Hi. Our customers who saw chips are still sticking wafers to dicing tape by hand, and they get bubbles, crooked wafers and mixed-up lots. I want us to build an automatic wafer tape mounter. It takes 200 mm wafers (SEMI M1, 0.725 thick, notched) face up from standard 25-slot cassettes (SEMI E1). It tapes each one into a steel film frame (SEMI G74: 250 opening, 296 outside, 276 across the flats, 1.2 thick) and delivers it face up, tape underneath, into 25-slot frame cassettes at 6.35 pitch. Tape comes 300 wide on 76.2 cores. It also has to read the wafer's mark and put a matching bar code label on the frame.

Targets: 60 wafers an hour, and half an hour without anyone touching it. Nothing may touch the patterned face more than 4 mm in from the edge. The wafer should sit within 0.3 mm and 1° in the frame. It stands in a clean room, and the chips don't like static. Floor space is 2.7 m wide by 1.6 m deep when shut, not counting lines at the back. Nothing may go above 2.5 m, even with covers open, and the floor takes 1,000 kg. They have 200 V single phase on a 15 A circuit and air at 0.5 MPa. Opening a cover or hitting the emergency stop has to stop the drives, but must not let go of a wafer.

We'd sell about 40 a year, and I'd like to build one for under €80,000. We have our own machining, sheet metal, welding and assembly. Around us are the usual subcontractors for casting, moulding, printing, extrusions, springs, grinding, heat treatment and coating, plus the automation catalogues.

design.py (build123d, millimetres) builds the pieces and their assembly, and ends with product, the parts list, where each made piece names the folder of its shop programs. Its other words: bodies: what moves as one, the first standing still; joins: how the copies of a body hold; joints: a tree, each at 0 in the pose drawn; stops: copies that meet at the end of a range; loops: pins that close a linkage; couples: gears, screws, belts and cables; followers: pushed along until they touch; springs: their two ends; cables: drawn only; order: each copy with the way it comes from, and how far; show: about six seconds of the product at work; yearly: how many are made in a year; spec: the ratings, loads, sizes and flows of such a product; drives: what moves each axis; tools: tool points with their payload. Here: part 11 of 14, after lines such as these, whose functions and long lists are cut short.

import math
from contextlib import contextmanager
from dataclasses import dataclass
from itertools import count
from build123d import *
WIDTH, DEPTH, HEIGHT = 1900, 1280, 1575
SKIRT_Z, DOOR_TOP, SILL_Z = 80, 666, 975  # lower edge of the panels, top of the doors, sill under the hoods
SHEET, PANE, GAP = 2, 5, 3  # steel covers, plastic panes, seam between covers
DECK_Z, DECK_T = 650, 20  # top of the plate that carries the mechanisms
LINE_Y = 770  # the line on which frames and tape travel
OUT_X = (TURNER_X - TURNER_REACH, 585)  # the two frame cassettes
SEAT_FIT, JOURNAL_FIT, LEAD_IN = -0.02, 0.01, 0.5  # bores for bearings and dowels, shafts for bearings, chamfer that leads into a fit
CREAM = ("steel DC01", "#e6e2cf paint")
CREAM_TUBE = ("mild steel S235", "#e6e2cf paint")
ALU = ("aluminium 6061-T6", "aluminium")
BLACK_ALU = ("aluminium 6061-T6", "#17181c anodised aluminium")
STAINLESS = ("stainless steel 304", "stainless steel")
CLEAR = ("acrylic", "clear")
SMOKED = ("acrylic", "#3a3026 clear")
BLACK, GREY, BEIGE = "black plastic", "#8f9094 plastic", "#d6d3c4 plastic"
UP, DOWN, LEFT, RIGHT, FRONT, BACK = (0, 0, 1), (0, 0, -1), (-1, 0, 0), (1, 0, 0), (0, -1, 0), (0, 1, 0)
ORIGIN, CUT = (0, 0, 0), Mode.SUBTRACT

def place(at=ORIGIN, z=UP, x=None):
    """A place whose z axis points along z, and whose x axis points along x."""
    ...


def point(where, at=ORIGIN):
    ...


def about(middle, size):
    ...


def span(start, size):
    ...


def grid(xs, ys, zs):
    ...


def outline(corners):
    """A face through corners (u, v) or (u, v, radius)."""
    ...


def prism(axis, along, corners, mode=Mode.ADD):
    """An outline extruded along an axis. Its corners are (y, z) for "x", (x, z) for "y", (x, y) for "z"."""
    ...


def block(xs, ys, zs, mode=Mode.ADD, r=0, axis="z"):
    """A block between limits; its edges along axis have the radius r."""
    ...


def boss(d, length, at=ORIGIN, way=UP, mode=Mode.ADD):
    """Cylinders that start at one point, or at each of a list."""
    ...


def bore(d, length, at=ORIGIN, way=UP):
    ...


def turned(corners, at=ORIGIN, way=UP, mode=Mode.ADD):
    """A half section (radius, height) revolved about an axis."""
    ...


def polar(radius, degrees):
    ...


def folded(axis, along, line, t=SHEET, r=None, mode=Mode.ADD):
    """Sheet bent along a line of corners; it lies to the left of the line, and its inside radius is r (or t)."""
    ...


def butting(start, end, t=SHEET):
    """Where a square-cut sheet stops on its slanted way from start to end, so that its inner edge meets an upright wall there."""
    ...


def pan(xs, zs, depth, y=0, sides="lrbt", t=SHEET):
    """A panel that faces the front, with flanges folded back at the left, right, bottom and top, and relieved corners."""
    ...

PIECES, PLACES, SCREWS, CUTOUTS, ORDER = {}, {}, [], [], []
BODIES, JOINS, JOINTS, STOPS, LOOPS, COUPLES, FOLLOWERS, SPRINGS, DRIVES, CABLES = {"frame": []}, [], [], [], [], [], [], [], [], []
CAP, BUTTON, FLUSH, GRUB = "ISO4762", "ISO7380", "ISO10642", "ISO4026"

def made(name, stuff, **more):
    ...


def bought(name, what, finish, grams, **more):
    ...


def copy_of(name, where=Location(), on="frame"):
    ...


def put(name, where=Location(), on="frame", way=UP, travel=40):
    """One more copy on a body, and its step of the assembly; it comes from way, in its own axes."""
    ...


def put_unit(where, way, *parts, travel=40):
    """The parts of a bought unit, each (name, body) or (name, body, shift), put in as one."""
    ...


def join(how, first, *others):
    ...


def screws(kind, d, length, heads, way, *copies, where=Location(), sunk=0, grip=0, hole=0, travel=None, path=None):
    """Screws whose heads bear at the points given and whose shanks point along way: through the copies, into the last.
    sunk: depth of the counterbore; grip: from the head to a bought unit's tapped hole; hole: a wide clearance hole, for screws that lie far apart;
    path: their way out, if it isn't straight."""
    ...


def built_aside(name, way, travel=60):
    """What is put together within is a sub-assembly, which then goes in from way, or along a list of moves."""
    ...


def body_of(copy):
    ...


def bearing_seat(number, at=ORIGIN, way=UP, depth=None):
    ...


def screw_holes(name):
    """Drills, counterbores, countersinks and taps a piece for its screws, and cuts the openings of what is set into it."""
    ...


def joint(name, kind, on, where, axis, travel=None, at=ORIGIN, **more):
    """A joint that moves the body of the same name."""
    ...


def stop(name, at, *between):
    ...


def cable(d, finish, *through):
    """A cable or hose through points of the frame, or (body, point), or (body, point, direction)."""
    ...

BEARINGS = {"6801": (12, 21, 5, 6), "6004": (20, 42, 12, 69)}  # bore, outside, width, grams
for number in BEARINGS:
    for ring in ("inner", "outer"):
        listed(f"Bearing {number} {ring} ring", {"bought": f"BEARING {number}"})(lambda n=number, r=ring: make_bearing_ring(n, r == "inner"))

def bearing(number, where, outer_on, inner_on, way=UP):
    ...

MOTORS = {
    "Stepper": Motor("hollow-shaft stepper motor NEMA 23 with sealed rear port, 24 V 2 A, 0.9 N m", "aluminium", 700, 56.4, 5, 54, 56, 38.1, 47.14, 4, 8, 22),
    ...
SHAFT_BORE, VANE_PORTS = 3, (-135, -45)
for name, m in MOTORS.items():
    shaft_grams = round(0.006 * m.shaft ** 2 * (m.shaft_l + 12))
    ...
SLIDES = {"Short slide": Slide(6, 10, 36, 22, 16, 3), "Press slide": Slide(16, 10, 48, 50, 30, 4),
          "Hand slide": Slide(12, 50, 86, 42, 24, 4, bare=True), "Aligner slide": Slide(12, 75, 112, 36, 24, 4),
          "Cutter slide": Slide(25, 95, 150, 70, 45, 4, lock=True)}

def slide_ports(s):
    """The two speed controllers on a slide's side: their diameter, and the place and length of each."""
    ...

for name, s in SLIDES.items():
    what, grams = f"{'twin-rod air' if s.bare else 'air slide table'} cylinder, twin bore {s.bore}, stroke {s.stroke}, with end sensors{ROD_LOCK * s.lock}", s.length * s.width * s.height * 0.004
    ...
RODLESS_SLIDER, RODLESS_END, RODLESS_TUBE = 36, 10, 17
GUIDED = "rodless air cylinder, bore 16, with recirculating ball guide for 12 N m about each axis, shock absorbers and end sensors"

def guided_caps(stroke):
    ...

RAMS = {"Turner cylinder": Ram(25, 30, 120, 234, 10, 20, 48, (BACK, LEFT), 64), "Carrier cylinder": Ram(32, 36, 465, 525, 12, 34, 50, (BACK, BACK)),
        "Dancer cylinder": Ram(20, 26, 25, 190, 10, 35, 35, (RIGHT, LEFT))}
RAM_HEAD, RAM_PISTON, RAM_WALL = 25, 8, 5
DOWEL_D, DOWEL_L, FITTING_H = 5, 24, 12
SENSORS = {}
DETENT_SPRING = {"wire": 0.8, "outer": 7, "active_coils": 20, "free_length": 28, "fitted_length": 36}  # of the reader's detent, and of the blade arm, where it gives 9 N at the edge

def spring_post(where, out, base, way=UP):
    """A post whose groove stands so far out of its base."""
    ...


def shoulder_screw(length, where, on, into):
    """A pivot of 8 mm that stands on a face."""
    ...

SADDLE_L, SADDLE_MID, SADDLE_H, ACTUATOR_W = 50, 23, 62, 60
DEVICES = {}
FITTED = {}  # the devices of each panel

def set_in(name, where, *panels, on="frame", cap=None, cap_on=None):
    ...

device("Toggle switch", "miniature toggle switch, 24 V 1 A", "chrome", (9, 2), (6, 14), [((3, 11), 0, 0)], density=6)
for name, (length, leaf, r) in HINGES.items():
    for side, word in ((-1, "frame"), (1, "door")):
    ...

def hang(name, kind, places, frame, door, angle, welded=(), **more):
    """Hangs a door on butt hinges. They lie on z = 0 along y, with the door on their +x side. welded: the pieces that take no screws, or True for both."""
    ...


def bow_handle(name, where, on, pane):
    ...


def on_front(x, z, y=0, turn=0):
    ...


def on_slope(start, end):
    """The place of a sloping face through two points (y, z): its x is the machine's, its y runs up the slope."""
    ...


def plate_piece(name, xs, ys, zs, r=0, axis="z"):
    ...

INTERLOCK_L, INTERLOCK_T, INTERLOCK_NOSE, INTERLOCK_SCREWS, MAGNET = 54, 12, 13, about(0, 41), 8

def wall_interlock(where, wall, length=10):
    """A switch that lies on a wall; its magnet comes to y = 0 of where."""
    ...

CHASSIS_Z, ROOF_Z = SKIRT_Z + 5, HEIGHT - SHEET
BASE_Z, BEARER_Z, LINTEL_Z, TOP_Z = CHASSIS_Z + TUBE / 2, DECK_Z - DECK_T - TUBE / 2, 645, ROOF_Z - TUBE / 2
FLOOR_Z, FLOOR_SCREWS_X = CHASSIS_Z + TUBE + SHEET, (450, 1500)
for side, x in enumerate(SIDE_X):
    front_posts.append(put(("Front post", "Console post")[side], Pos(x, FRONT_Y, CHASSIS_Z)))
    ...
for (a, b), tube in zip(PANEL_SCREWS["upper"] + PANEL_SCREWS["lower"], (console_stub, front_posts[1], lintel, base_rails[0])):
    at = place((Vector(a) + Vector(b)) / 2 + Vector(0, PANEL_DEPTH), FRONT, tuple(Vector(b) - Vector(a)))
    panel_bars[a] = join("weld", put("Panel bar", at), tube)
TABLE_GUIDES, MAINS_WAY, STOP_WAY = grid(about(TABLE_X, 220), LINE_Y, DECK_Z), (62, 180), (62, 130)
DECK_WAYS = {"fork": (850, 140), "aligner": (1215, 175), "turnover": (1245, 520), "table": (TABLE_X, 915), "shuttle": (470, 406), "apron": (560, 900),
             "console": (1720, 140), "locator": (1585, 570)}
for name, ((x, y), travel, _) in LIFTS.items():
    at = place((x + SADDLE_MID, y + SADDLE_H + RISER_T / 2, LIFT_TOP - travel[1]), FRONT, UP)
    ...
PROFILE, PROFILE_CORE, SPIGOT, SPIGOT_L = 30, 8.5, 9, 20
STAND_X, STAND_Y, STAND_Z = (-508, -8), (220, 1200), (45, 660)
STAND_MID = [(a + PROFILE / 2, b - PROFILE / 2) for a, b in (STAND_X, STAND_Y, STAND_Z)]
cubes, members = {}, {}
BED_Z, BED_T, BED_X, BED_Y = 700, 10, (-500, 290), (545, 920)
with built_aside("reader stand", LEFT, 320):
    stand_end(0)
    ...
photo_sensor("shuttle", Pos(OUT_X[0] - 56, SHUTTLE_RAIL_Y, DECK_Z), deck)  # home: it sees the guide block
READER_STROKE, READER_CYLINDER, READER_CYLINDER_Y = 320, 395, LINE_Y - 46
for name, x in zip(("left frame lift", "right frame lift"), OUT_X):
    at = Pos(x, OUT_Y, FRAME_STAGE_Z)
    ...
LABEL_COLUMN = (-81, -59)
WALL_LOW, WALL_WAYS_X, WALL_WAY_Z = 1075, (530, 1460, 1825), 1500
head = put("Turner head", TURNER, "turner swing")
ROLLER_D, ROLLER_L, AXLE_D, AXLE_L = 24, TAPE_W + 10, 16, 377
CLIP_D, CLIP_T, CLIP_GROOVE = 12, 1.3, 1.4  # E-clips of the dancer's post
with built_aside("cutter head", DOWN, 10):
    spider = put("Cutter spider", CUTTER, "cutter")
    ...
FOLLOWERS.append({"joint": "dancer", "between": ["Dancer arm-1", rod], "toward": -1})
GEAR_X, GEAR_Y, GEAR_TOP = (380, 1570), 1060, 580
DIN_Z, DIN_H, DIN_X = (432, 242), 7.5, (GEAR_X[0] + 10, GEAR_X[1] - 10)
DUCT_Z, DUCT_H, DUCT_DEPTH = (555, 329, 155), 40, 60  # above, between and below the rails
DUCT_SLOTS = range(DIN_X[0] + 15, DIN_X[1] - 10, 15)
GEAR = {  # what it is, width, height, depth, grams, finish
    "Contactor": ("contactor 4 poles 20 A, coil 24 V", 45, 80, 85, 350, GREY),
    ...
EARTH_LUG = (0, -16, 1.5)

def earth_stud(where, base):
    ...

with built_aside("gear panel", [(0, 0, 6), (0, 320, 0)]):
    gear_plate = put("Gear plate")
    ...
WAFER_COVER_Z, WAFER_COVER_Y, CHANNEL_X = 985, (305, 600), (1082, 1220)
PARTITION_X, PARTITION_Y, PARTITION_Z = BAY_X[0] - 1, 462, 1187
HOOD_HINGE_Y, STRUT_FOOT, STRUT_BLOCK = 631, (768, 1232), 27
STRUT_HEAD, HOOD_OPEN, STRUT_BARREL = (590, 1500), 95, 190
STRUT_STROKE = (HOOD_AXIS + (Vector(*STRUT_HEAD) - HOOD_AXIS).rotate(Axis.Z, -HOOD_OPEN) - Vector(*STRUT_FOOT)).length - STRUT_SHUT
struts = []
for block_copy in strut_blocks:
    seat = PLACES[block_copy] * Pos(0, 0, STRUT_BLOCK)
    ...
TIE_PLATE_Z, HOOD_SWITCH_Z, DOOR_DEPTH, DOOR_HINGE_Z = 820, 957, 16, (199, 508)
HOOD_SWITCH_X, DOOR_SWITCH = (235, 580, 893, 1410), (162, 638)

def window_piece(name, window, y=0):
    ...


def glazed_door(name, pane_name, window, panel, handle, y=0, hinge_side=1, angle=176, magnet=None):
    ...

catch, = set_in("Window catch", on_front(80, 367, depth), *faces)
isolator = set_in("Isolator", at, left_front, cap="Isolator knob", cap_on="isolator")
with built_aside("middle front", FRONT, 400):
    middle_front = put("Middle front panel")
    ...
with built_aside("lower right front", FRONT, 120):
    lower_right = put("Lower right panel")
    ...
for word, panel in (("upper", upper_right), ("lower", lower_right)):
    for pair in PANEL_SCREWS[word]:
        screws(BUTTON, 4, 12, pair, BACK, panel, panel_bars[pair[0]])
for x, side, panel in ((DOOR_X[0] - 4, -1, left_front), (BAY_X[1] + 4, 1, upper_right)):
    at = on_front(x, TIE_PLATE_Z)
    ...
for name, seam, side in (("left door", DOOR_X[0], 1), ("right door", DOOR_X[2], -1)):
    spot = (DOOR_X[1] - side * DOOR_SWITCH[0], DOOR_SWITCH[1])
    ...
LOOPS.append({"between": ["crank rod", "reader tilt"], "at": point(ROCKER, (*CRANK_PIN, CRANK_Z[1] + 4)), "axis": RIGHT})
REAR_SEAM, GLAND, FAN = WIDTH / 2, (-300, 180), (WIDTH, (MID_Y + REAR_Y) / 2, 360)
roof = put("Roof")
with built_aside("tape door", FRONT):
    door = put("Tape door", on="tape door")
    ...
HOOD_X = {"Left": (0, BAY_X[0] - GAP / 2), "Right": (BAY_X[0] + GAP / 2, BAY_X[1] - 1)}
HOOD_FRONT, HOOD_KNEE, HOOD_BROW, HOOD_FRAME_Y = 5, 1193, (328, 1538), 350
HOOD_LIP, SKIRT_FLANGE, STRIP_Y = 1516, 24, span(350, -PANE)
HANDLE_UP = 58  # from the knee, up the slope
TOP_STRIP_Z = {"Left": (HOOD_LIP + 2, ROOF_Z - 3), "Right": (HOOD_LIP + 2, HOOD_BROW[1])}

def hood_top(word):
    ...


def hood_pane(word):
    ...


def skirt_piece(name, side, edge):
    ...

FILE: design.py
@made("Right hood top", CREAM)
def make_right_hood_top():
    return hood_top("Right")


@made("Left hood pane", CLEAR)
def make_left_hood_pane():
    return hood_pane("Left")


@made("Right hood pane", CLEAR)
def make_right_hood_pane():
    return hood_pane("Right")


@made("Deep hood skirt", CREAM)
def make_deep_hood_skirt():
    return skirt_piece("Deep hood skirt", 1, [(622, ROOF_Z), (622, 1225), (462, 1015)])


@made("Left hood skirt", CREAM)
def make_left_hood_skirt():
    return skirt_piece("Left hood skirt", 1, [(PARTITION_Y - GAP, ROOF_Z), (PARTITION_Y - GAP, 1005)])


@made("Right hood skirt", CREAM)
def make_right_hood_skirt():
    return skirt_piece("Right hood skirt", -1, [(PARTITION_Y - GAP, ROOF_Z), (PARTITION_Y - GAP, 1030)])


def side_pane_piece(name, side):
    root = HOOD_FRAME_Y - 2 * PANE - 0.5
    slope = math.atan2(HOOD_BROW[1] - HOOD_KNEE, HOOD_BROW[0] - HOOD_FRONT)
    knee = (HOOD_FRONT + PANE, HOOD_KNEE - PANE * math.tan(math.pi / 4 - slope / 2), PANE)
    brow = (HOOD_BROW[0] + PANE * math.tan(slope / 2), HOOD_BROW[1] - PANE, PANE)
    with BuildPart() as p:
        prism("x", span(0, side * PANE), [(knee[0], SILL_Z + 1), knee, brow, (root, brow[1]), (root, WAFER_COVER_Z + 3), (275, WAFER_COVER_Z + 3), (265, SILL_Z + 1)])
        folded("z", (1035, HOOD_LIP + 1), [(side * SKIRT_FLANGE, HOOD_FRAME_Y), (0, HOOD_FRAME_Y), (0, root)][::side], PANE)
        screw_holes(name)
    return p.part


@made("Left side pane", CLEAR)
def make_left_side_pane():
    return side_pane_piece("Left side pane", 1)


@made("Right side pane", CLEAR)
def make_right_side_pane():
    return side_pane_piece("Right side pane", -1)


@made("Left hood top strip", ("acrylic", "#55534c clear"))
def make_left_hood_top_strip():
    return plate_piece("Left hood top strip", HOOD_X["Left"], STRIP_Y, TOP_STRIP_Z["Left"])


@made("Right hood top strip", CLEAR)
def make_right_hood_top_strip():
    return plate_piece("Right hood top strip", HOOD_X["Right"], STRIP_Y, TOP_STRIP_Z["Right"])


@made("Strut lug", CREAM_TUBE)
def make_strut_lug():
    return plate_piece("Strut lug", about(0, 30), (-12, ROOF_Z - STRUT_HEAD[1]), (-10, 0))

for word, skirt_name, pair, hinge_pitch in (("Left", "Deep hood skirt", struts[:2], 502), ("Right", "Left hood skirt", struts[2:], 544)):
    name, (x0, x1) = f"{word.lower()} hood", HOOD_X[word]
    middle = (x0 + x1) / 2
    with built_aside(f"{name} frame", UP, 620):
        top = put(f"{word} hood top", on=name)
        skirts = [join("weld", put(n, Pos(x, 0, 0), name, DOWN), top) for n, x in ((skirt_name, x0), ("Right hood skirt", x1))]
        lugs = [join("weld", put("Strut lug", head, name, FRONT), top) for _, _, head, _ in pair]
    hang(name, "Hood hinge", [place((x, HOOD_HINGE_Y, HEIGHT), UP, FRONT) for x in about(middle, hinge_pitch)], roof, top, HOOD_OPEN, welded=True, holds_by=pair[0][3])
    for (number, seat, head, strut), lug in zip(pair, lugs):
        shoulder_screw(8, head, name, lug)
        joint(f"strut {number}", "hinge", name, PLACES[strut[0]], UP, at=(0, 0, 4))
        joint(f"strut rod {number}", "slide", f"strut {number}", PLACES[strut[0]], RIGHT, (0, STRUT_STROKE), (STRUT_BARREL - 5, 0, 4))
        LOOPS.append({"between": [f"strut rod {number}", "frame"], "at": point(seat, (0, 0, 4)), "axis": RIGHT})
    top_strip = put(f"{word} hood top strip", on=name, way=FRONT)
    screws(BUTTON, 4, 8, grid([middle + k * (x1 - x0 - SKIRT_FLANGE) / 6 for k in (-3, -1, 1, 3)], STRIP_Y[0], TOP_STRIP_Z[word][1] - 12), BACK, top_strip, top)
    sides = [put(f"{side} side pane", Pos(x, 0, 0), name, FRONT) for side, x in zip(HOOD_X, (x0, x1))]
    for side_pane, skirt, inward in zip(sides, skirts, (1, -1)):
        screws(BUTTON, 4, 8, grid(inward * (SKIRT_FLANGE - 7), STRIP_Y[0], (1180, 1362)), BACK, side_pane, skirt, where=PLACES[side_pane])
    with built_aside(f"{name} pane", FRONT, 400):
        pane = join("glue", put(f"{word} hood pane", on=name), top_strip, *sides)
        bow_handle("Hood handle", on_slope((HOOD_FRONT, HOOD_KNEE), HOOD_BROW) * Pos(middle, HANDLE_UP, 0) * Rot(0, 0, 90), name, pane)
        join("glue", pane, *[put("Interlock magnet", on_front(x, SILL_Z + 5, HOOD_FRONT + PANE), name, DOWN) for x in HOOD_SWITCH_X if x0 < x < x1])
    stop(name, 0, pane, middle_front)
    stop(name, HOOD_OPEN, *strut)

# ================================================================ reader cabinet, with the character reader, the label printer and their terminal
CABINET_TOP, CABINET_FACE = 1140, 299
DESK_SLOPE = ((STAND_Y[0], 815), (299, 835))
READER_WINDOW = ((-146, -34), (868, 1070))
WINDOW_SWITCH = (-72, 969)  # nose of the window's interlock
STAND_DOOR = ((STAND_X[0] + PROFILE + 4, STAND_X[1] - PROFILE - 4), (STAND_Z[0] + PROFILE + 6, STAND_Z[1] - PROFILE - 3))


@made("Cabinet shell", CREAM)
def make_cabinet_shell():
    with BuildPart() as p:
        folded("x", STAND_X, [(STAND_Y[1], STAND_Z[1]), (STAND_Y[1], CABINET_TOP), (CABINET_FACE, CABINET_TOP), (CABINET_FACE, DESK_SLOPE[1][1] - 10)])
        block(READER_WINDOW[0], about(CABINET_FACE, 6), READER_WINDOW[1], CUT, r=3, axis="y")
        bore(4, SHEET, grid(about(-452, 64), CABINET_FACE, about(1010, 136)), BACK)  # for a holder
        screw_holes("Cabinet shell")
    return p.part


@made("Cabinet desk", CREAM)
def make_cabinet_desk():
    with BuildPart() as p:
        folded("x", STAND_X, [butting(*DESK_SLOPE), DESK_SLOPE[0], (STAND_Y[0], STAND_Z[1])])
        screw_holes("Cabinet desk")
    return p.part


def cabinet_wall(name, opening, radius):
    (front, rear), low = STAND_Y, STAND_Z[1]
    with BuildPart() as p:
        prism("x", (0, SHEET), [(front, low), (*DESK_SLOPE[0], 4), DESK_SLOPE[1], (CABINET_FACE, CABINET_TOP, 4), (rear, CABINET_TOP, 4), (rear, low), (rear - PROFILE, low),
                                (rear - PROFILE, low - 22), (front + PROFILE, low - 22), (front + PROFILE, low)])
        block((0, SHEET), *opening, CUT, r=radius, axis="x")
        screw_holes(name)
    return p.part


SERVICE_OPENING, CABINET_SIDE, PRINTER_SWITCH_Y = ((356, 1000), (BED_Z + 1, 1110)), STAND_X[0] - SHEET, 720


@made("Cabinet left wall", CREAM)
def make_cabinet_left_wall():
    return cabinet_wall("Cabinet left wall", SERVICE_OPENING, 2)


@made("Cabinet right wall", CREAM)
def make_cabinet_right_wall():
    return cabinet_wall("Cabinet right wall", ((380, 955), (600, 958)), 12)


@made("Printer door", CREAM)
def make_printer_door():
    (front, rear), heights = ((a + GAP / 2, b - GAP / 2) for a, b in SERVICE_OPENING)
    with BuildPart() as p:
        pan((-rear, -front), heights, 14, CABINET_SIDE, "lrt")
        screw_holes("Printer door")
    return p.part


@made("Stand side panel", CREAM)
def make_stand_side_panel():
    with BuildPart() as p:
        folded("z", (STAND_Z[0] + PROFILE, STAND_Z[1] - PROFILE), [(STAND_X[1], STAND_Y[1] + SHEET), (STAND_X[0] - SHEET, STAND_Y[1] + SHEET), (STAND_X[0] - SHEET, STAND_Y[0] + 5)])
        screw_holes("Stand side panel")
    return p.part


@made("Stand door", CREAM)
def make_stand_door():
    with BuildPart() as p:
        pan(*STAND_DOOR, 14, STAND_Y[0])
        screw_holes("Stand door")
    return p.part


@made("Desk plate", ("aluminium 5052-H32", "black paint"))
def make_desk_plate():
    return plate_piece("Desk plate", (-468, -222), (12, 76), (0, 1), 1)


@made("Reader window", SMOKED)
def make_reader_window():
    return window_piece("Reader window", READER_WINDOW, CABINET_FACE)


@made("Window stop", CREAM)
def make_window_stop():
    x = READER_WINDOW[0][1]
    with BuildPart() as p:
        folded("z", about(970, 230), [(x - 16, CABINET_FACE + PANE), (x - 1, CABINET_FACE + PANE), (x + 7, CABINET_FACE + SHEET), (x + 22, CABINET_FACE + SHEET)])
        block((WINDOW_SWITCH[0], x - 16), span(CABINET_FACE + PANE, SHEET), about(WINDOW_SWITCH[1], INTERLOCK_L))
        screw_holes("Window stop")
    return p.part


# The reader hangs on a swivel over the middle of the wafer; a detent holds it at each quarter turn, wherever the wafer's mark lies
SWIVEL = Pos(OUT_X[0] - READER_STROKE, LINE_Y, 0)
HANGER_Z, HANGER_T, MOUNT_Z, MOUNT_FLANGE_Z = 1091, 4, 1064, 1083
INDEX_D, INDEX_Z, NOTCH_ROOT = 76, (1054, 1062.5), 35
XY_STAGE_X, XY_STAGE_Z = -40, (962, 1046)
CAMERA_X, CAMERA_Y, CAMERA_W, CAMERA_Z = (-90, 18), -10, 70, (868, 920)
CAMERA_PLATE_Z, CAMERA_SCREW_Z = 952, 904
DETENT_Y = round(NOTCH_ROOT + DOWEL_D / math.sqrt(2), 2)
DETENT_PIVOT, DETENT_POST_X, DETENT_Z = (-24, DETENT_Y + 1.5), -48, span(MOUNT_FLANGE_Z - 20, 12)


@made("Reader hanger", CREAM_TUBE)
def make_reader_hanger():
    with BuildPart() as p:
        folded("y", (-80, 220), [(-70, CABINET_TOP - SHEET), (-70, HANGER_Z), (70, HANGER_Z), (70, HANGER_Z - 20)], HANGER_T)
        bore(30, HANGER_T, (0, 0, HANGER_Z))
        bore(8, HANGER_T, (*DETENT_PIVOT, HANGER_Z))  # clears the pivot's tip
        screw_holes("Reader hanger")
    return p.part


@made("Reader mount", ALU)
def make_reader_mount():
    with BuildPart() as p:
        turned([(18.5, MOUNT_Z), (24, MOUNT_Z), (24, MOUNT_FLANGE_Z), (54, MOUNT_FLANGE_Z), (54, HANGER_Z), (18.5, HANGER_Z)])
        bearing_seat("6004", (0, 0, MOUNT_Z))
        bearing_seat("6004", (0, 0, HANGER_Z), DOWN)
        screw_holes("Reader mount")
    return p.part


@made("Index disc", STAINLESS)
def make_index_disc():
    (low, top), journal, groove = INDEX_Z, (BEARINGS["6004"][0] + JOURNAL_FIT) / 2, span(HANGER_Z, CLIP_GROOVE)
    with BuildPart() as p:
        turned([(0, low), (INDEX_D / 2, low), (INDEX_D / 2, top), (12.5, top), (12.5, MOUNT_Z), (journal, MOUNT_Z), (journal, HANGER_Z - LEAD_IN), (journal - LEAD_IN, HANGER_Z),
                (CLIP_D / 2, groove[0]), (CLIP_D / 2, groove[1]), (AXLE_D / 2, groove[1]), (AXLE_D / 2, HANGER_Z + 4), (0, HANGER_Z + 4)])
        with BuildSketch(Plane.XY.offset(low)), PolarLocations(NOTCH_ROOT, 4):
            add(outline([(0, 0, 2), (6, -6), (6, 6)]))
        extrude(amount=top - low, mode=CUT)
        screw_holes("Index disc")
    return p.part


@made("Stage adapter", BLACK_ALU)
def make_stage_adapter():
    with BuildPart() as p:
        boss(INDEX_D, INDEX_Z[0] - XY_STAGE_Z[1], (0, 0, XY_STAGE_Z[1]))
        screw_holes("Stage adapter")
    return p.part


@made("Detent lever", BLACK_ALU)
def make_detent_lever():
    width = about(DETENT_PIVOT[1], 15)
    with BuildPart() as p:
        block((DETENT_POST_X - 6, 7), width, DETENT_Z, r=2)
        block(about(DETENT_PIVOT[0], 16), width, (DETENT_Z[1], MOUNT_FLANGE_Z - 0.2), r=2)
        bore(8.05, 20, (*DETENT_PIVOT, DETENT_Z[0]))
        bore(DOWEL_D + SEAT_FIT, 12, (0, DETENT_Y, DETENT_Z[0]))  # for a hardened pin that drops into the notches
        screw_holes("Detent lever")
    return p.part


def dovetail(middle, top, play=0):
    """The section of a stage's tongue, or with play of its groove."""
    half = [(10 + play, 0), (13 + play, -7 - play), (5 + play, -7 - play), (5 + play, -14 - play)]
    return [(middle + side * u, top + v) for side in (1, -1) for u, v in half[::side]]


def stage_body(axis, middle, ends, low, top, pin):
    """A stage's body, with its groove, its scale, and the pin that ends its travel."""
    near, far = about(middle, 39)
    spot = lambda along, across, z: (along, across, z) if axis == "x" else (across, along, z)
    prism(axis, ends, [(near, low), (far, low), (far, top - 0.03), (near, top - 0.03)])
    prism(axis, ends, dovetail(middle, top, 0.04), CUT)
    block(*spot(about(pin, 4), about(far - 4.5, 3), about(top, 4)))
    with Locations(*[spot(tick, near, top - 2) for tick in range(ends[0] + 15, ends[1], 5)]):
        Box(0.5, 0.5, 3, mode=CUT)


def stage_table(axis, middle, length, top, pin, travel):
    near, far = about(middle, 39)
    slot = (pin + travel[0] - 2, pin + travel[1] + 2), about(far - 4.5, 4)
    prism(axis, about(0, length), dovetail(middle, top))
    prism(axis, about(0, length), [(near, top), (far, top), (far, top + 8), (near, top + 8)])
    block(*slot[::1 if axis == "x" else -1], span(top, 3), CUT)


def feed_knob(d, reach, at, way):
    turned([(0, 0), (4.5, 0), (4.5, reach - 11), (d / 2, reach - 11), (d / 2, reach - 1), (d / 2 - 1, reach), (d / 2 - 3, reach), (d / 2 - 3, reach - 1), (0, reach - 1)], at, way)
    bore(1.2, 11, [point(place(at, way), (*polar(d / 2, a), reach - 11)) for a in range(5, 360, 15)], way)


READER_STAGE = "two crossed dovetail stages with rack feed and locks, 100 and 70"
RADIAL_TRAVEL, CROSS_TRAVEL, RADIAL_PIN = (-60, 40), (-25, 45), 20


@bought("Reader stage top", READER_STAGE, "black paint", 200)
def make_reader_stage_top():
    with BuildPart() as p:
        stage_table("x", 0, 140, XY_STAGE_Z[1] - 8, RADIAL_PIN, RADIAL_TRAVEL)
        screw_holes("Reader stage top")
    return p.part


@bought("Reader stage middle", READER_STAGE, "black paint", 480)
def make_reader_stage_middle():
    x, (low, top) = XY_STAGE_X, XY_STAGE_Z
    with BuildPart() as p:
        for size, z in ((59, span(low + 38, 8)), (60, span(low + 46, 8)), (36, span(low + 54, 4))):
            block(about(x, size), about(0, size), z, r=1.5)
        stage_table("y", x, 88, low + 30, CAMERA_Y, CROSS_TRAVEL)
        stage_body("x", 0, (x - 70, x + 70), top - 26, top - 8, RADIAL_PIN)
        for way in (FRONT, BACK):
            feed_knob(32, 44, Vector(x, 0, top - 19) + Vector(way) * 18, way)
    return p.part


@bought("Reader stage bottom", READER_STAGE, "black paint", 220)
def make_reader_stage_bottom():
    x, low = XY_STAGE_X, XY_STAGE_Z[0]
    with BuildPart() as p:
        for size, z in ((60, span(low, 8)), (36, span(low + 8, 5))):
            block(about(x, size), about(CAMERA_Y, size), z, r=1.5)
        stage_body("y", x, (CAMERA_Y - 44, CAMERA_Y + 44), low + 13, low + 30, CAMERA_Y)
        feed_knob(28, 36, (x - 18, CAMERA_Y, low + 20), LEFT)
        screw_holes("Reader stage bottom")
    return p.part


@made("Reader plate", BLACK_ALU)
def make_reader_plate():
    half = [(XY_STAGE_X - 30, 30, 2), (7, 30, 6.5), (7, 56, 2), (44, 56, 2)]
    with BuildPart() as p:
        prism("z", (CAMERA_PLATE_Z, XY_STAGE_Z[0]), [(x, CAMERA_Y + side * y, r) for side in (-1, 1) for x, y, r in half[::-side]])
        screw_holes("Reader plate")
    return p.part


def reader_bracket(name, side):
    wall, top = CAMERA_Y + side * CAMERA_W / 2, CAMERA_PLATE_Z
    with BuildPart() as p:
        folded("x", (CAMERA_X[0], 44), [(wall + side * 21, top), (wall, top), (wall, CAMERA_SCREW_Z - 10)][::side])
        screw_holes(name)
    return p.part


@made("Front reader bracket", STAINLESS)
def make_front_reader_bracket():
    return reader_bracket("Front reader bracket", -1)


@made("Rear reader bracket", STAINLESS)
def make_rear_reader_bracket():
    return reader_bracket("Rear reader bracket", 1)


@bought("Character reader", "wafer mark reader with camera and lighting, 24 V 5 W", "black paint", 400)
def make_character_reader():
    nose, (low, top) = CAMERA_X[0], CAMERA_Z
    with BuildPart() as p:
        block(CAMERA_X, about(CAMERA_Y, CAMERA_W), CAMERA_Z, r=2)
        prism("y", about(CAMERA_Y + 4, 58), [(nose, top - 1), (nose - 18, top - 20, 1), (nose - 18, top - 24, 1), (nose, top - 24)])  # mirror housing
        bore(7, 8, grid(nose - 18, about(CAMERA_Y + 4, 48), top - 13), RIGHT)
        block(span(nose + 6, 30), about(CAMERA_Y, 56), span(low, 1), CUT, r=2)  # window
        screw_holes("Character reader")
    return p.part


PRINTER, PRINTER_SIZE = Pos(LABEL_COLUMN[0] - 4, 494, BED_Z), (335, 232, 281)  # under the middle of its front
TRAY_L, TRAY_W, TRAY_H, TRAY_STROKE, TRAY_LUG = 400, 246, 29, 300, (-20, -10)
PULL_OUT = "pull-out shelf on telescopic slides 400 with hold-in detent, 25 kg"


@bought("Printer slides", PULL_OUT, "black paint", 1900)
def make_printer_slides():
    half = [(TRAY_W / 2 + u, z) for u, z in ((18, 0), (18, 3), (6, 3), (6, 22), (0, 22), (0, 18), (3, 18), (3, 9), (0, 9), (0, 3))]
    with BuildPart() as p:
        prism("x", (-TRAY_L, 0), half + [(-y, z) for y, z in half[::-1]])
        block((TRAY_LUG[0] - TRAY_STROKE, TRAY_LUG[1]), about(0, TRAY_W - 40), (0, 3), CUT, r=5)
        screw_holes("Printer slides")
    return p.part


@bought("Printer tray", PULL_OUT, "zinc steel", 2400)
def make_printer_tray():
    half = [(TRAY_W / 2 - 0.05 + u, z) for u, z in ((-3, TRAY_H - SHEET), (-3, 9.03), (3, 9.03), (3, 17.97), (0, 17.97), (0, TRAY_H))]
    with BuildPart() as p:
        prism("x", (-TRAY_L, 0), half + [(-y, z) for y, z in half[::-1]])
        block(TRAY_LUG, about(0, 30), (0.5, TRAY_H))
        block(span(-PRINTER_SIZE[0] + 2, -SHEET), about(0, 200), span(TRAY_H, 4))  # sets the printer's place
    return p.part


@bought("Label printer", "thermal bar code label printer with peeler, 200 V 100 W", BEIGE, 12000)
def make_label_printer():
    (length, width, height), (x, y, z) = PRINTER_SIZE, point(PRINTER.inverse() * PLACES["Label pad-1"], (22, -10, -7 - SLIDES["Short slide"].stroke))
    with BuildPart() as p:
        block((-length, 0), about(0, width), span(TRAY_H, height), r=12, axis="y")
        block((-20, 0), about(y, 50), span(z, 10), CUT)
        block((0, x), about(y, 22), span(z, -6))  # the peeled label waits here for the pad
    return p.part


MONITOR_X, MONITOR_Y, MONITOR_Z, MONITOR = (-385, -25), 800, (1235, 1530), "colour monitor 15 inch, 200 V 70 W"
SCREEN = ((-348, -62), (1297, 1496))


@bought("Monitor", MONITOR, BEIGE, 12000)
def make_monitor():
    x, (low, top) = sum(MONITOR_X) / 2, MONITOR_Z
    with BuildPart() as p:
        block(MONITOR_X, span(MONITOR_Y, 110), MONITOR_Z, r=10, axis="y")
        for y, width, height in ((110, 345, 280), (370, 220, 200)):
            with BuildSketch(Plane.XZ.offset(-MONITOR_Y - y)), Locations((x, low + 8 + height / 2)):
                RectangleRounded(width, height, 20)
        loft()
        turned([(0, CABINET_TOP), (125, CABINET_TOP), (125, CABINET_TOP + 15, 5), (60, CABINET_TOP + 40), (85, low + 12), (0, low + 12)], (x, MONITOR_Y + 170, 0))
        block(SCREEN[0], span(MONITOR_Y, 10), SCREEN[1], CUT, r=5, axis="y")
        boss(12, 2, grid((x - 25, x - 10, x + 5, x + 20, x + 100), MONITOR_Y, low + 20), FRONT)
    return p.part


bought("Monitor screen", MONITOR, "#22262b plastic", 500)(lambda: plate_piece("Monitor screen", SCREEN[0], span(MONITOR_Y + 6, 4), SCREEN[1], 5, "y"))


@bought("Keyboard", "keyboard, 105 keys, 5 V", GREY, 900)
def make_keyboard():
    with BuildPart() as p:
        prism("x", about(0, 450), [(0, 0), (170, 0), (170, 30, 4), (0, 16, 4)])
        with BuildSketch(Plane(on_slope((0, 16), (170, 30)))):
            for x, columns in ((-72, 15), (105, 3), (178, 4)):
                with Locations((x, 75)), GridLocations(19, 19, columns, 6):
                    Rectangle(15, 15)
        extrude(amount=8)
    return p.part


@bought("Mouse mat", "mouse mat 220 x 200", "#4c8fc4 plastic", 60)
def make_mouse_mat():
    return plate_piece("Mouse mat", about(0, 220), about(0, 200), (0, 2), 8)


@bought("Mouse", "mouse, 5 V", "#3c3e43 plastic", 90)
def make_mouse():
    with BuildPart() as p:
        for z, size in ((0, 1), (12, 1), (25, 0.8), (34, 0.35)):
            with BuildSketch(Plane.XY.offset(z)):
                Ellipse(31 * size, 56 * size)
        loft()
    return p.part


slides, tray = put_unit(PRINTER, UP, ("Printer slides", "frame"), ("Printer tray", "printer tray"))
screws(BUTTON, 5, 12, grid(about(-TRAY_L / 2, TRAY_L - 40), about(0, TRAY_W + 24), 3), DOWN, slides, bed, where=PRINTER)
printer = join("rests", copy_of("Label printer", PRINTER, "printer tray"), tray)
ORDER.append({"put": [printer], "path": [(0, 0, 6), (-TRAY_STROKE, 0, 0)]})
joint("printer tray", "slide", "frame", PRINTER, LEFT, (0, TRAY_STROKE), (50 - TRAY_L, TRAY_W / 2, 13), holds_by=[slides, tray], after={"printer door": 100})
for end in (0, TRAY_STROKE):
    stop("printer tray", end, slides, tray)
with built_aside("reader cabinet", UP, 500):
    shell = put("Cabinet shell")
    desk = join("weld", put("Cabinet desk", way=FRONT), shell)
    cabinet_earth = earth_stud(on_front(-110, 720, STAND_Y[1] - SHEET), shell)
    walls = [join("weld", put(n, Pos(x, 0, 0), way=way), shell, desk) for n, x, way in (("Cabinet left wall", STAND_X[0] - SHEET, LEFT), ("Cabinet right wall", STAND_X[1], RIGHT))]
    hanger = join("weld", put("Reader hanger", SWIVEL, way=DOWN), shell)
    with built_aside("character reader", DOWN):
        swings, radial, cross = "reader swivel", "reader radial stage", "reader cross stage"
        xy_stage = put_unit(SWIVEL, UP, ("Reader stage top", swings), ("Reader stage middle", radial), ("Reader stage bottom", cross))
        plate = put("Reader plate", SWIVEL, cross, DOWN)
        screws(CAP, 4, 10, grid(about(XY_STAGE_X, 24), CAMERA_Y, CAMERA_PLATE_Z + 7), UP, plate, xy_stage[2], where=SWIVEL, sunk=7, grip=3)
        adapter = put("Stage adapter", SWIVEL, swings)
        screws(FLUSH, 5, 20, grid(about(0, 40), 0, INDEX_Z[0]), DOWN, adapter, xy_stage[0], where=SWIVEL, grip=8)
        index_disc = put("Index disc", SWIVEL, swings)
        screws(CAP, 4, 16, [(*polar(28.5, 45 + 90 * k), INDEX_Z[1]) for k in range(4)], DOWN, index_disc, adapter, where=SWIVEL)
        with built_aside("swivel bearing", UP):
            mount = put("Reader mount", SWIVEL)
            rings = [bearing("6004", SWIVEL * Pos(0, 0, z), "frame", swings, way) for z, way in ((MOUNT_Z, DOWN), (HANGER_Z - BEARINGS["6004"][2], UP))]
            lever = put("Detent lever", SWIVEL, "reader detent", DOWN)
            detent_pin = join("press", put("Dowel", SWIVEL * Pos(0, DETENT_Y, INDEX_Z[0] + 1), "reader detent", DOWN), lever)
            lever_pivot = shoulder_screw(20, SWIVEL * place((*DETENT_PIVOT, MOUNT_FLANGE_Z), DOWN), "frame", mount)
            spring_post(SWIVEL * Pos(DETENT_POST_X, DETENT_Y + 2, DETENT_Z[1] + 4), 4, lever, DOWN)
        for outer, inner in rings:
            join("press", outer, mount)
            join("press", inner, index_disc)
        join("snap", put("E-clip", SWIVEL * Pos(0, 0, HANGER_Z), swings, LEFT, 20), index_disc)
        with built_aside("camera", DOWN):
            camera = put("Character reader", SWIVEL, cross)
            brackets = {side: put(name, SWIVEL, cross, (0, side, 0)) for side, name in ((-1, "Front reader bracket"), (1, "Rear reader bracket"))}
            for side, bracket in brackets.items():
                screws(CAP, 4, 10, grid((-78, -16), CAMERA_Y + side * (CAMERA_W / 2 + SHEET), CAMERA_SCREW_Z), (0, -side, 0), bracket, camera, where=SWIVEL, grip=SHEET)
        for side, bracket in brackets.items():
            screws(CAP, 4, 10, grid((16, 35), CAMERA_Y + side * 48, CAMERA_PLATE_Z - SHEET), UP, bracket, plate, where=SWIVEL)
    screws(CAP, 4, 16, grid(about(0, 92), 0, MOUNT_FLANGE_Z), UP, mount, hanger, where=SWIVEL, path=[(0, 0, -18), (0, -260, 0), (0, 0, -500)])
    hook = SWIVEL * place((DETENT_POST_X, DETENT_Y + 4, DETENT_Z[1] + 4), BACK)
    hooks = [point(hook, (0, 0, z)) for z in (0, DETENT_SPRING["fitted_length"])]
    spring_post(place(Vector(hooks[1]) + Vector(0, 2), DOWN), HANGER_Z - hooks[1][2], hanger, DOWN)
    SPRINGS.append({"copy": put("Detent spring", hook, way=LEFT, travel=12), "from": ["reader detent", hooks[0]], "to": ["frame", hooks[1]]})
    slope = on_slope(*DESK_SLOPE)
    plate = put("Desk plate", slope)
    screws(BUTTON, 3, 6, grid((-460, -230), (19, 69), 1), DOWN, plate, desk, where=slope)
    for name, x in (("White key", -438), ("White key", -418), ("White key", -398), ("Vacuum switch", -351), ("Pressure gauge", -290)):
        set_in(name, slope * Pos(x, 45, 1), plate, desk)
    catch = put("Window stop", way=BACK)
    screws(BUTTON, 4, 8, grid(READER_WINDOW[0][1] + 14, CABINET_FACE, range(870, 1071, 50)), BACK, shell, catch)
    window_switch = wall_interlock(place((WINDOW_SWITCH[0], CABINET_FACE + PANE + SHEET, WINDOW_SWITCH[1]), BACK, DOWN), catch)
joint(swings, "hinge", "frame", SWIVEL, UP, (-130, 130), (0, 0, MOUNT_Z), holds_by=[detent_pin, index_disc])
for name, on, way, travel, pair, z in ((radial, swings, RIGHT, RADIAL_TRAVEL, xy_stage[:2], XY_STAGE_Z[1] - 12), (cross, radial, BACK, CROSS_TRAVEL, xy_stage[1:], XY_STAGE_Z[0] + 26)):
    joint(name, "slide", on, SWIVEL, way, travel, (XY_STAGE_X, 0, z), holds_by=pair)
    for end in travel:
        stop(name, end, *pair)
joint("reader detent", "hinge", "frame", PLACES[lever_pivot], DOWN, (0, 6), (0, 0, 10))
FOLLOWERS.append({"joint": "reader detent", "between": [detent_pin, index_disc], "toward": -1})
screws(BUTTON, 4, 12, grid(STAND_X[0] - SHEET, (300, 1120), STAND_MID[2][1]), RIGHT, walls[0], members[1, (0, 0, 1)])
printer_switch = wall_interlock(Pos(STAND_X[0] + MAGNET, PRINTER_SWITCH_Y, BED_Z) * Rot(0, 0, 90), bed, 16)
with built_aside("printer door", LEFT):
    door = put("Printer door", Rot(0, 0, -90), "printer door")
    set_in("Flush pull", place((CABINET_SIDE, SERVICE_OPENING[0][0] + 60, 905), LEFT), door, on="printer door")
    magnet = join("glue", put("Interlock magnet", place((STAND_X[0], PRINTER_SWITCH_Y, BED_Z + MAGNET), LEFT), "printer door", DOWN), door)
hang("printer door", "Hood hinge", [place((CABINET_SIDE, SERVICE_OPENING[0][1], z), LEFT, FRONT) for z in (785, 1025)], walls[0], door, 180, welded=True)
stop("printer door", 0, magnet, printer_switch)
stop("reader window", 0, glazed_door("reader window", "Reader window", READER_WINDOW, shell, "Chrome handle", CABINET_FACE, -1, 160, (WINDOW_SWITCH[0] - 6, WINDOW_SWITCH[1])), catch)
panel = put("Stand side panel", way=LEFT)
screws(BUTTON, 4, 12, grid(STAND_X[0] - SHEET, STAND_MID[1][0], (120, 585)), RIGHT, panel, members[2, (0, 0, 0)])
screws(BUTTON, 4, 12, grid(STAND_MID[0][1], STAND_Y[1] + SHEET, (135, 570)), FRONT, panel, members[2, (1, 1, 0)])
at = Pos(STAND_DOOR[0][1] - 70, STAND_Y[0] + 14 - DOOR_DEPTH, STAND_Z[1] - PROFILE)
catch = put("Door catch", at, way=DOWN)
screws(CAP, 4, 16, [(0, DOOR_DEPTH + 9, -8)], UP, catch, members[0, (0, 0, 1)], where=at, sunk=4)
door = put("Stand door", on="stand door", way=FRONT)
hang("stand door", "Stand hinge", [on_front(STAND_DOOR[0][0] - 6, z, STAND_Y[0]) for z in (178, 531)], members[2, (0, 0, 0)], door, 170)
stop("stand door", 0, door, catch)
monitor, _ = put_unit(Location(), UP, ("Monitor", "frame"), ("Monitor screen", "frame"))
mat = put("Mouse mat", Pos(-122, 435, CABINET_TOP))
for copy in (monitor, mat, put("Keyboard", Pos(-232, 555, CABINET_TOP))):
    join("rests", copy, shell)
join("rests", put("Mouse", Pos(-131, 459, CABINET_TOP + 2)), mat)

# ================================================================ hoses and cables
AIR_TUBE, VACUUM_TUBE, BLACK_CABLE, PALE_CABLE = "#e3b90f plastic", "#2d5f93 plastic", "black rubber", "#c9c7bd plastic"
AIR, VACUUM, SIGNAL, MOTOR_LEAD = (4, AIR_TUBE), (4, VACUUM_TUBE), (2.5, "#77797c plastic"), (5, BLACK_CABLE)  # diameter, finish
MAINS, POWER, EARTH, MULTICORE = (10, BLACK_CABLE), (4, "#b3262a plastic"), (3.5, "#7fa82b plastic"), (7, PALE_CABLE)
PAIR, HARNESS = (4, "#2b3f8c plastic"), (6, "#77797c plastic")  # twin-core cable to a contact; the sleeved cores of sensors and keys
SHORTEST_STRAIGHT = 65
LANES = sorted((Vector(i, j, -i - j) for i in range(-7, 8) for j in range(-7, 8)), key=lambda n: round(n.length, 6))  # apart, seen along any axis


@dataclass
class Way:
    """A stretch of the loom, towards the gear plate. Each line takes the next lane of a round bundle, or of a flat one whose step is a vector."""
    corners: list
    then: object = None
    step: object = 3.2
    used: int = 0
    breakout: object = None


def held(corners, body="frame"):
    return [c if isinstance(c, tuple) and isinstance(c[0], str) else (body, Vector(c)) for c in corners]


def on_copy(copy, *corners):
    return held([point(PLACES[copy], c) for c in corners], body_of(copy))


def next_lane(way):
    lane = Vector(way.step) * ((way.used + 1) // 2 * (-1) ** way.used) if isinstance(way.step, tuple) else LANES[way.used] * way.step
    way.used += 1
    return [(body, p + lane) for body, p in held(way.corners)]


def follow(way):
    return next_lane(way) + follow(way.then) if way else []


def lay(kind, *corners):
    """A line along straight runs; its bends have a radius of ten diameters where the runs leave room."""
    corners = held(corners)
    corners = [c for c, following in zip(corners, corners[1:]) if (following[1] - c[1]).length > 1] + corners[-1:]
    through = [corners[0]]
    for (_, before), (body, here), (_, after) in zip(corners, corners[1:], corners[2:]):
        a, b = (here - before).normalized(), (after - here).normalized()
        leg = min(10 * kind[0] * math.tan(math.radians(min(a.get_angle(b), 170)) / 2), 0.48 * (here - before).length, 0.48 * (after - here).length)
        bend = [(body, here - a * leg, a), (body, here + b * leg, b)] if leg > 0.4 else [(body, here, b)]
        if len(through) > 1 and leg > 0.4 and through[-1][0] == body and (bend[0][1] - through[-1][1]).length < SHORTEST_STRAIGHT:  # one bend runs into the next
            bend[0] = (body, (bend[0][1] + through.pop()[1]) / 2, a)
        through += bend
    cable(*kind, *[(body, *[[round(v, 2) for v in vector] for vector in vectors]) for body, *vectors in through + corners[-1:]])


TERMINALS = {}


def terminal(unit, side):
    """The next free terminal on the top (1) or bottom (-1) of a unit on the gear plate: its lane in the duct, the duct's slot, the terminal."""
    _, width, height, depth, _, _ = GEAR[unit.rpartition("-")[0]]
    middle, _, z = point(PLACES[unit])
    duct = DUCT_Z[DIN_Z.index(z) + (side < 0)]
    number, lane = (next(TERMINALS.setdefault(key, count())) for key in ((unit, side), duct))
    slots = [x for x in DUCT_SLOTS if abs(x - middle) < width / 2 - 2]
    x, y = slots[number % len(slots)], GEAR_Y + 13 + number // len(slots) * 6 % min(0.7 * depth - 16, 36)
    return [(x, GEAR_Y + 18 + lane % 9 * 4, duct + side * (12 - lane // 9 % 7 * 4)), (x, y, duct - side * (DUCT_H / 2 - 3)), (x, y, z + side * height / 2)]


def connect(kind, start, way, unit="Terminal strip-1", side=1):
    """A line from a device, along the loom and into the end of a duct, to a unit on the gear plate."""
    loom, end = follow(way), terminal(unit, side)
    riser, (_, y, z) = loom[-1][1], end[0]
    mouth = [(riser.X + math.copysign(56, end[0][0] - riser.X), y, z)] * (kind[0] > 5)  # a thick line is straight before it enters the duct
    lay(kind, *start, *(loom if abs(riser.Z - z) > 60 else loom[:-1]), (riser.X, y, z), *mouth, *end)


def breakout(way):
    """Where the harness of a stretch begins. It runs into that of the next stretch, and the last one ends on the terminals."""
    if not way.breakout:
        if way.then:
            lay(HARNESS, *next_lane(way), breakout(way.then))
        else:
            connect(HARNESS, [], way)
        body, start = CABLES[-1]["through"][0]
        way.breakout = (body, Vector(start))
    return way.breakout


def branch(kind, start, way):
    """The lead of a sensor, key or lamp, which goes on inside the harness."""
    lay(kind, *start, breakout(way))


def link_units(kind, first, first_side, second, second_side):
    """A line between two units on the gear plate; from duct to duct it goes round their left ends."""
    a, b = terminal(first, first_side), terminal(second, second_side)
    round_end = [(DIN_X[0] - 18, *end[0][1:]) for end in (a, b)] * (abs(a[0][2] - b[0][2]) > DUCT_H)
    lay(kind, *a[::-1], *round_end, *b)


def case_of(axis):
    return next(d["by"][0] for d in DRIVES if d["joint"] == axis)

def outlets(case, far_end=False):
    """Where the two tubes and the sensors' lead leave an air unit."""
    kind = case.rpartition(" ")[0]
    if kind in SLIDES:
        d, ports = slide_ports(SLIDES[kind])
        (_, side, z), _ = ports[0]
        lines = [[(x, y - length + d / 2, z + d / 2), (x, y - length + d / 2, z + d / 2 + 3), (6, y - length + d / 2, z + d / 2 + 3)] for (x, y, _), length in ports]
        lines.append([(22.5, side, z), (22.5, side - d, z), (22.5, side - d, z + d / 2 + 3), (6, side - d, z + d / 2 + 3)])
    elif kind in MOTORS:
        m = MOTORS[kind]
        r, z = m.body_d / 2, 12 - m.length
        lines = [[(*polar(r + 6, angle), z), (*polar(r + 10, angle), z), (polar(6, angle)[0], -r - 5, z)] for angle in VANE_PORTS]
        lines.append([(0, 0.2 - r, z), (0, -r - 5, z)])
    elif kind in RAMS:
        r = RAMS[kind]
        lines = [[Vector(0, 0, z) + Vector(way) * (r.outside / 2 + out) for out in reach]
                 for z, way, reach in ((8 - r.length, r.ports[0], (20, 36)), (-RAM_HEAD / 2, r.ports[1], (20, 32)), (-r.length / 2, r.ports[1], (0, 32)))]
    else:
        stroke = int(case.rpartition("-")[0].split()[-1])
        guided = PIECES[case.rpartition("-")[0]].entry["bought"] == GUIDED
        near, far = (guided_caps(stroke) if guided else about(stroke / 2, stroke + RODLESS_SLIDER + RODLESS_END))[::-1 if far_end else 1]
        out = math.copysign(1, near - far)
        lines = [[(near + 4 * out, 21, 13), (near + 25 * out, 21, 13)], [(far, 21, 9), (far, 21, 2.5), (near + 25 * out, 21, 2.5)], [(near + 5 * out, 8, 8), (near + 25 * out, 8, 8)]]
    return [on_copy(case, *line) for line in lines]


def air_lines(axis, way, far_end=False, between=((), (), ())):
    *tubes, lead = (line + held(more) for line, more in zip(outlets(case_of(axis), far_end), between))
    for tube in tubes:
        connect(AIR, tube, way, "Valve island-1", -1)
    branch(SIGNAL, lead, way)


MOTOR_LEADS = count()


def motor_lead(axis, way, *between):
    """One cable carries a motor's phases, its brake and an actuator's sensors."""
    case = case_of(axis)
    m = MOTORS.get(case.rpartition(" ")[0])
    if m:
        start = [(0, -6 if "hollow" in m.what else 0, -m.length - out) for out in (0, 14)]
    else:
        start = [(-40 - (92 if "lift" in axis else 56) - out, SADDLE_MID, 29) for out in (0, 14)]
    connect(MOTOR_LEAD, on_copy(case, *start) + held(between), way, f"Motor controller-{next(MOTOR_LEADS) // 8 + 1}")


def from_fitting(copy):
    return on_copy(copy, (0, 0, FITTING_H), (0, 0, FITTING_H + 14))


def vacuum_line(start, way):
    connect(VACUUM, start, way, "Ejector block-1", -1)


def from_device(copy, gather, aside=0):
    """From the back of a panel's device straight out, as far as the point where the panel's leads gather."""
    back = -DEVICES[copy.rpartition("-")[0]][0][-1]
    return on_copy(copy, (aside, 0, back), (aside, 0, min(back - 8, point(PLACES[copy].inverse(), gather)[2])))


def panel_leads(panel, way, but=()):
    for copy in FITTED[panel]:
        if not copy.startswith(("Window catch", *but)):
            branch(MULTICORE if copy.startswith(("Display", "Pressure switch row", "Thumbwheel", "Key row")) else PAIR, from_device(copy, way.corners[0]), way)


def from_interlock(switch):
    return on_copy(switch, (0, -9, -6), (0, -35, -6))


def sensor_lead(name, way, *between):
    branch(SIGNAL, on_copy(SENSORS[name], (0, -16, 6), (0, -30, 6)) + held(between), way)


# ---------------------------------------------------------------- trunks of the loom
LOOM_X, LOOM_Y, LOOM_LOW, LOOM_HIGH, LOOM_DECK, LOOM_REAR = (345, 1610), GEAR_Y + DUCT_DEPTH / 2, FLOOR_Z + 22, BEARER_Z - 52, DECK_Z + 26, 1175
left_floor = Way([(200, 600, LOOM_LOW), (200, LOOM_Y, LOOM_LOW), (LOOM_X[0], LOOM_Y, LOOM_LOW)], step=7)
right_floor = Way([(LOOM_X[1], 900, LOOM_LOW), (LOOM_X[1], LOOM_Y, LOOM_LOW)], step=4.5)
left_top, right_top = (Way([(x, 980, LOOM_HIGH), (x, LOOM_Y, LOOM_HIGH)]) for x in LOOM_X)
shelf_drop = Way([(LOOM_X[0], LOOM_Y, DECK_Z + 50), (LOOM_X[0], LOOM_Y, DECK_Z - 25), (LOOM_X[0], LOOM_Y, LOOM_HIGH)])
rear_drop = Way([(LOOM_X[1], LOOM_REAR, 1080), (LOOM_X[1], LOOM_REAR, 625), (LOOM_X[1], LOOM_Y, 625), (LOOM_X[1], LOOM_Y, LOOM_HIGH)])
left_drop = Way([(420, LOOM_REAR, 1250), (420, LOOM_REAR, 730), (LOOM_X[0], LOOM_REAR, DECK_Z + 50)], shelf_drop)
left_wall_way = Way([(WALL_WAYS_X[0], 940, WALL_WAY_Z), (WALL_WAYS_X[0], LOOM_REAR, WALL_WAY_Z), (420, LOOM_REAR, WALL_WAY_Z)], left_drop)
bay_wall_way, housing_wall_way = (Way([(x, 965, WALL_WAY_Z), (x, LOOM_REAR, WALL_WAY_Z), (LOOM_X[1], LOOM_REAR, WALL_WAY_Z)], rear_drop, 4) for x in WALL_WAYS_X[1:])
down = {name: Way([(x, y, LOOM_DECK), (x, y, LOOM_HIGH), (LOOM_X[x > 1000], y, LOOM_HIGH)], right_top if x > 1000 else left_top)
        for name, (x, y) in {**DECK_WAYS, "stop": STOP_WAY}.items()}

# ---------------------------------------------------------------- mains, 24 V and earth
PLUG_D, PLUG_L = 40, 70


@bought("Mains plug", "locking plug NEMA L6-20P, 250 V 20 A, two poles and earth, with cord grip", BLACK, 110)
def make_mains_plug():
    with BuildPart() as p:
        turned([(0, 0), (11, 0, 2), (13, 18), (PLUG_D / 2, 26, 3), (PLUG_D / 2, PLUG_L, 2), (0, PLUG_L)])
        with BuildSketch(Plane.XY.offset(PLUG_L)), PolarLocations(11, 3):
            Rectangle(1.6, 8)
        extrude(amount=19)
    return p.part


plug = put("Mains plug", place((450, DEPTH, PLUG_D / 2), RIGHT), way=RIGHT)
mains_gland, air_gland = FITTED["Back panel"]
breaker_way = Way([(200, 150, 260), (200, 150, LOOM_LOW)], left_floor, 7)
gather = breaker_way.corners[0]
to_isolator, from_isolator = ([(MAINS_WAY[0], MAINS_WAY[1] + y, z) for z in (520, DECK_Z + 30)] + [(38 + y, MAINS_WAY[1] + y, 780), (38 + y, MAINS_WAY[1] + y, 902)]
                              + from_device(isolator[0], ORIGIN, y)[:1] for y in (5.5, -5.5))
on_floor = [(x, DEPTH + out, MAINS[0] / 2) for x, out in ((330, 260), (point(PLACES[mains_gland])[0], 260), (point(PLACES[mains_gland])[0], 110))]
lay(MAINS, *on_copy(plug, ORIGIN, (0, 0, -120)), *on_floor, *on_copy(mains_gland, (0, 0, 110), (0, 0, -90)),
    (MAINS_WAY[0] + 10, 1080, GLAND[1]), (MAINS_WAY[0] + 10, MAINS_WAY[1] + 5.5, GLAND[1]), *to_isolator)
lay(MAINS, *from_device("Main breaker-1", gather, -20), *from_isolator)
for k, unit in enumerate(("Amber lamp-1", "Twin protector-1", "Protector row-1", "Protector row-2")):
    behind = (0, 110 + 6 * k, 0)
    lay(POWER, *from_device("Main breaker-1", behind, 8 * k), *from_device(unit, behind, -6)[::-1])
connect(MAINS, from_device("Protector row-1", gather, 20), breaker_way, "Power supply-1", -1)
for protector, unit in (("Twin protector-1", "Contactor-1"), ("Protector row-2", "Terminal strip-1")):  # heater; monitor and printer
    connect(POWER, from_device(protector, gather, 10), breaker_way, unit, -1)
connect(PAIR, from_device("Green button-1", gather), breaker_way, "Safety relay-1", -1)
for kind, first, first_side, second, second_side in (
        (POWER, "Power supply-1", 1, "Contactor-1", 1), (POWER, "Power supply-1", 1, "Safety relay-1", 1), (POWER, "Power supply-1", 1, "Controller-1", 1),
        (POWER, "Power supply-1", 1, "Terminal strip-1", 1), (SIGNAL, "Safety relay-1", 1, "Contactor-1", 1), (SIGNAL, "Safety relay-1", 1, "Controller-1", 1),
        (POWER, "Contactor-1", 1, "Terminal strip-1", 1), (SIGNAL, "Safety relay-1", -1, "Dump valve-1", 1), *[(MULTICORE, "Controller-1", -1, "Terminal strip-1", -1)] * 4):
    link_units(kind, first, first_side, second, second_side)
for unit in ("Motor controller-1", "Motor controller-2", "Valve island-1", "Ejector block-1"):
    link_units(POWER, "Terminal strip-1" if "Ejector" in unit else "Contactor-1", -1, unit, 1)  # a stop leaves the vacuum on
    link_units(MULTICORE, "Controller-1", -1, unit, 1)


def from_stud(copy):
    return on_copy(copy, EARTH_LUG, (0, EARTH_LUG[1] - 6, 4), (0, EARTH_LUG[1] - 8, 24))


lay(EARTH, *from_stud(main_earth), (DIN_X[0] - 18, GEAR_Y + 24, DUCT_Z[0]), *terminal("Terminal strip-1", 1))
connect(EARTH, from_device("Main breaker-1", gather, -10), breaker_way, side=-1)  # the supply's earth core
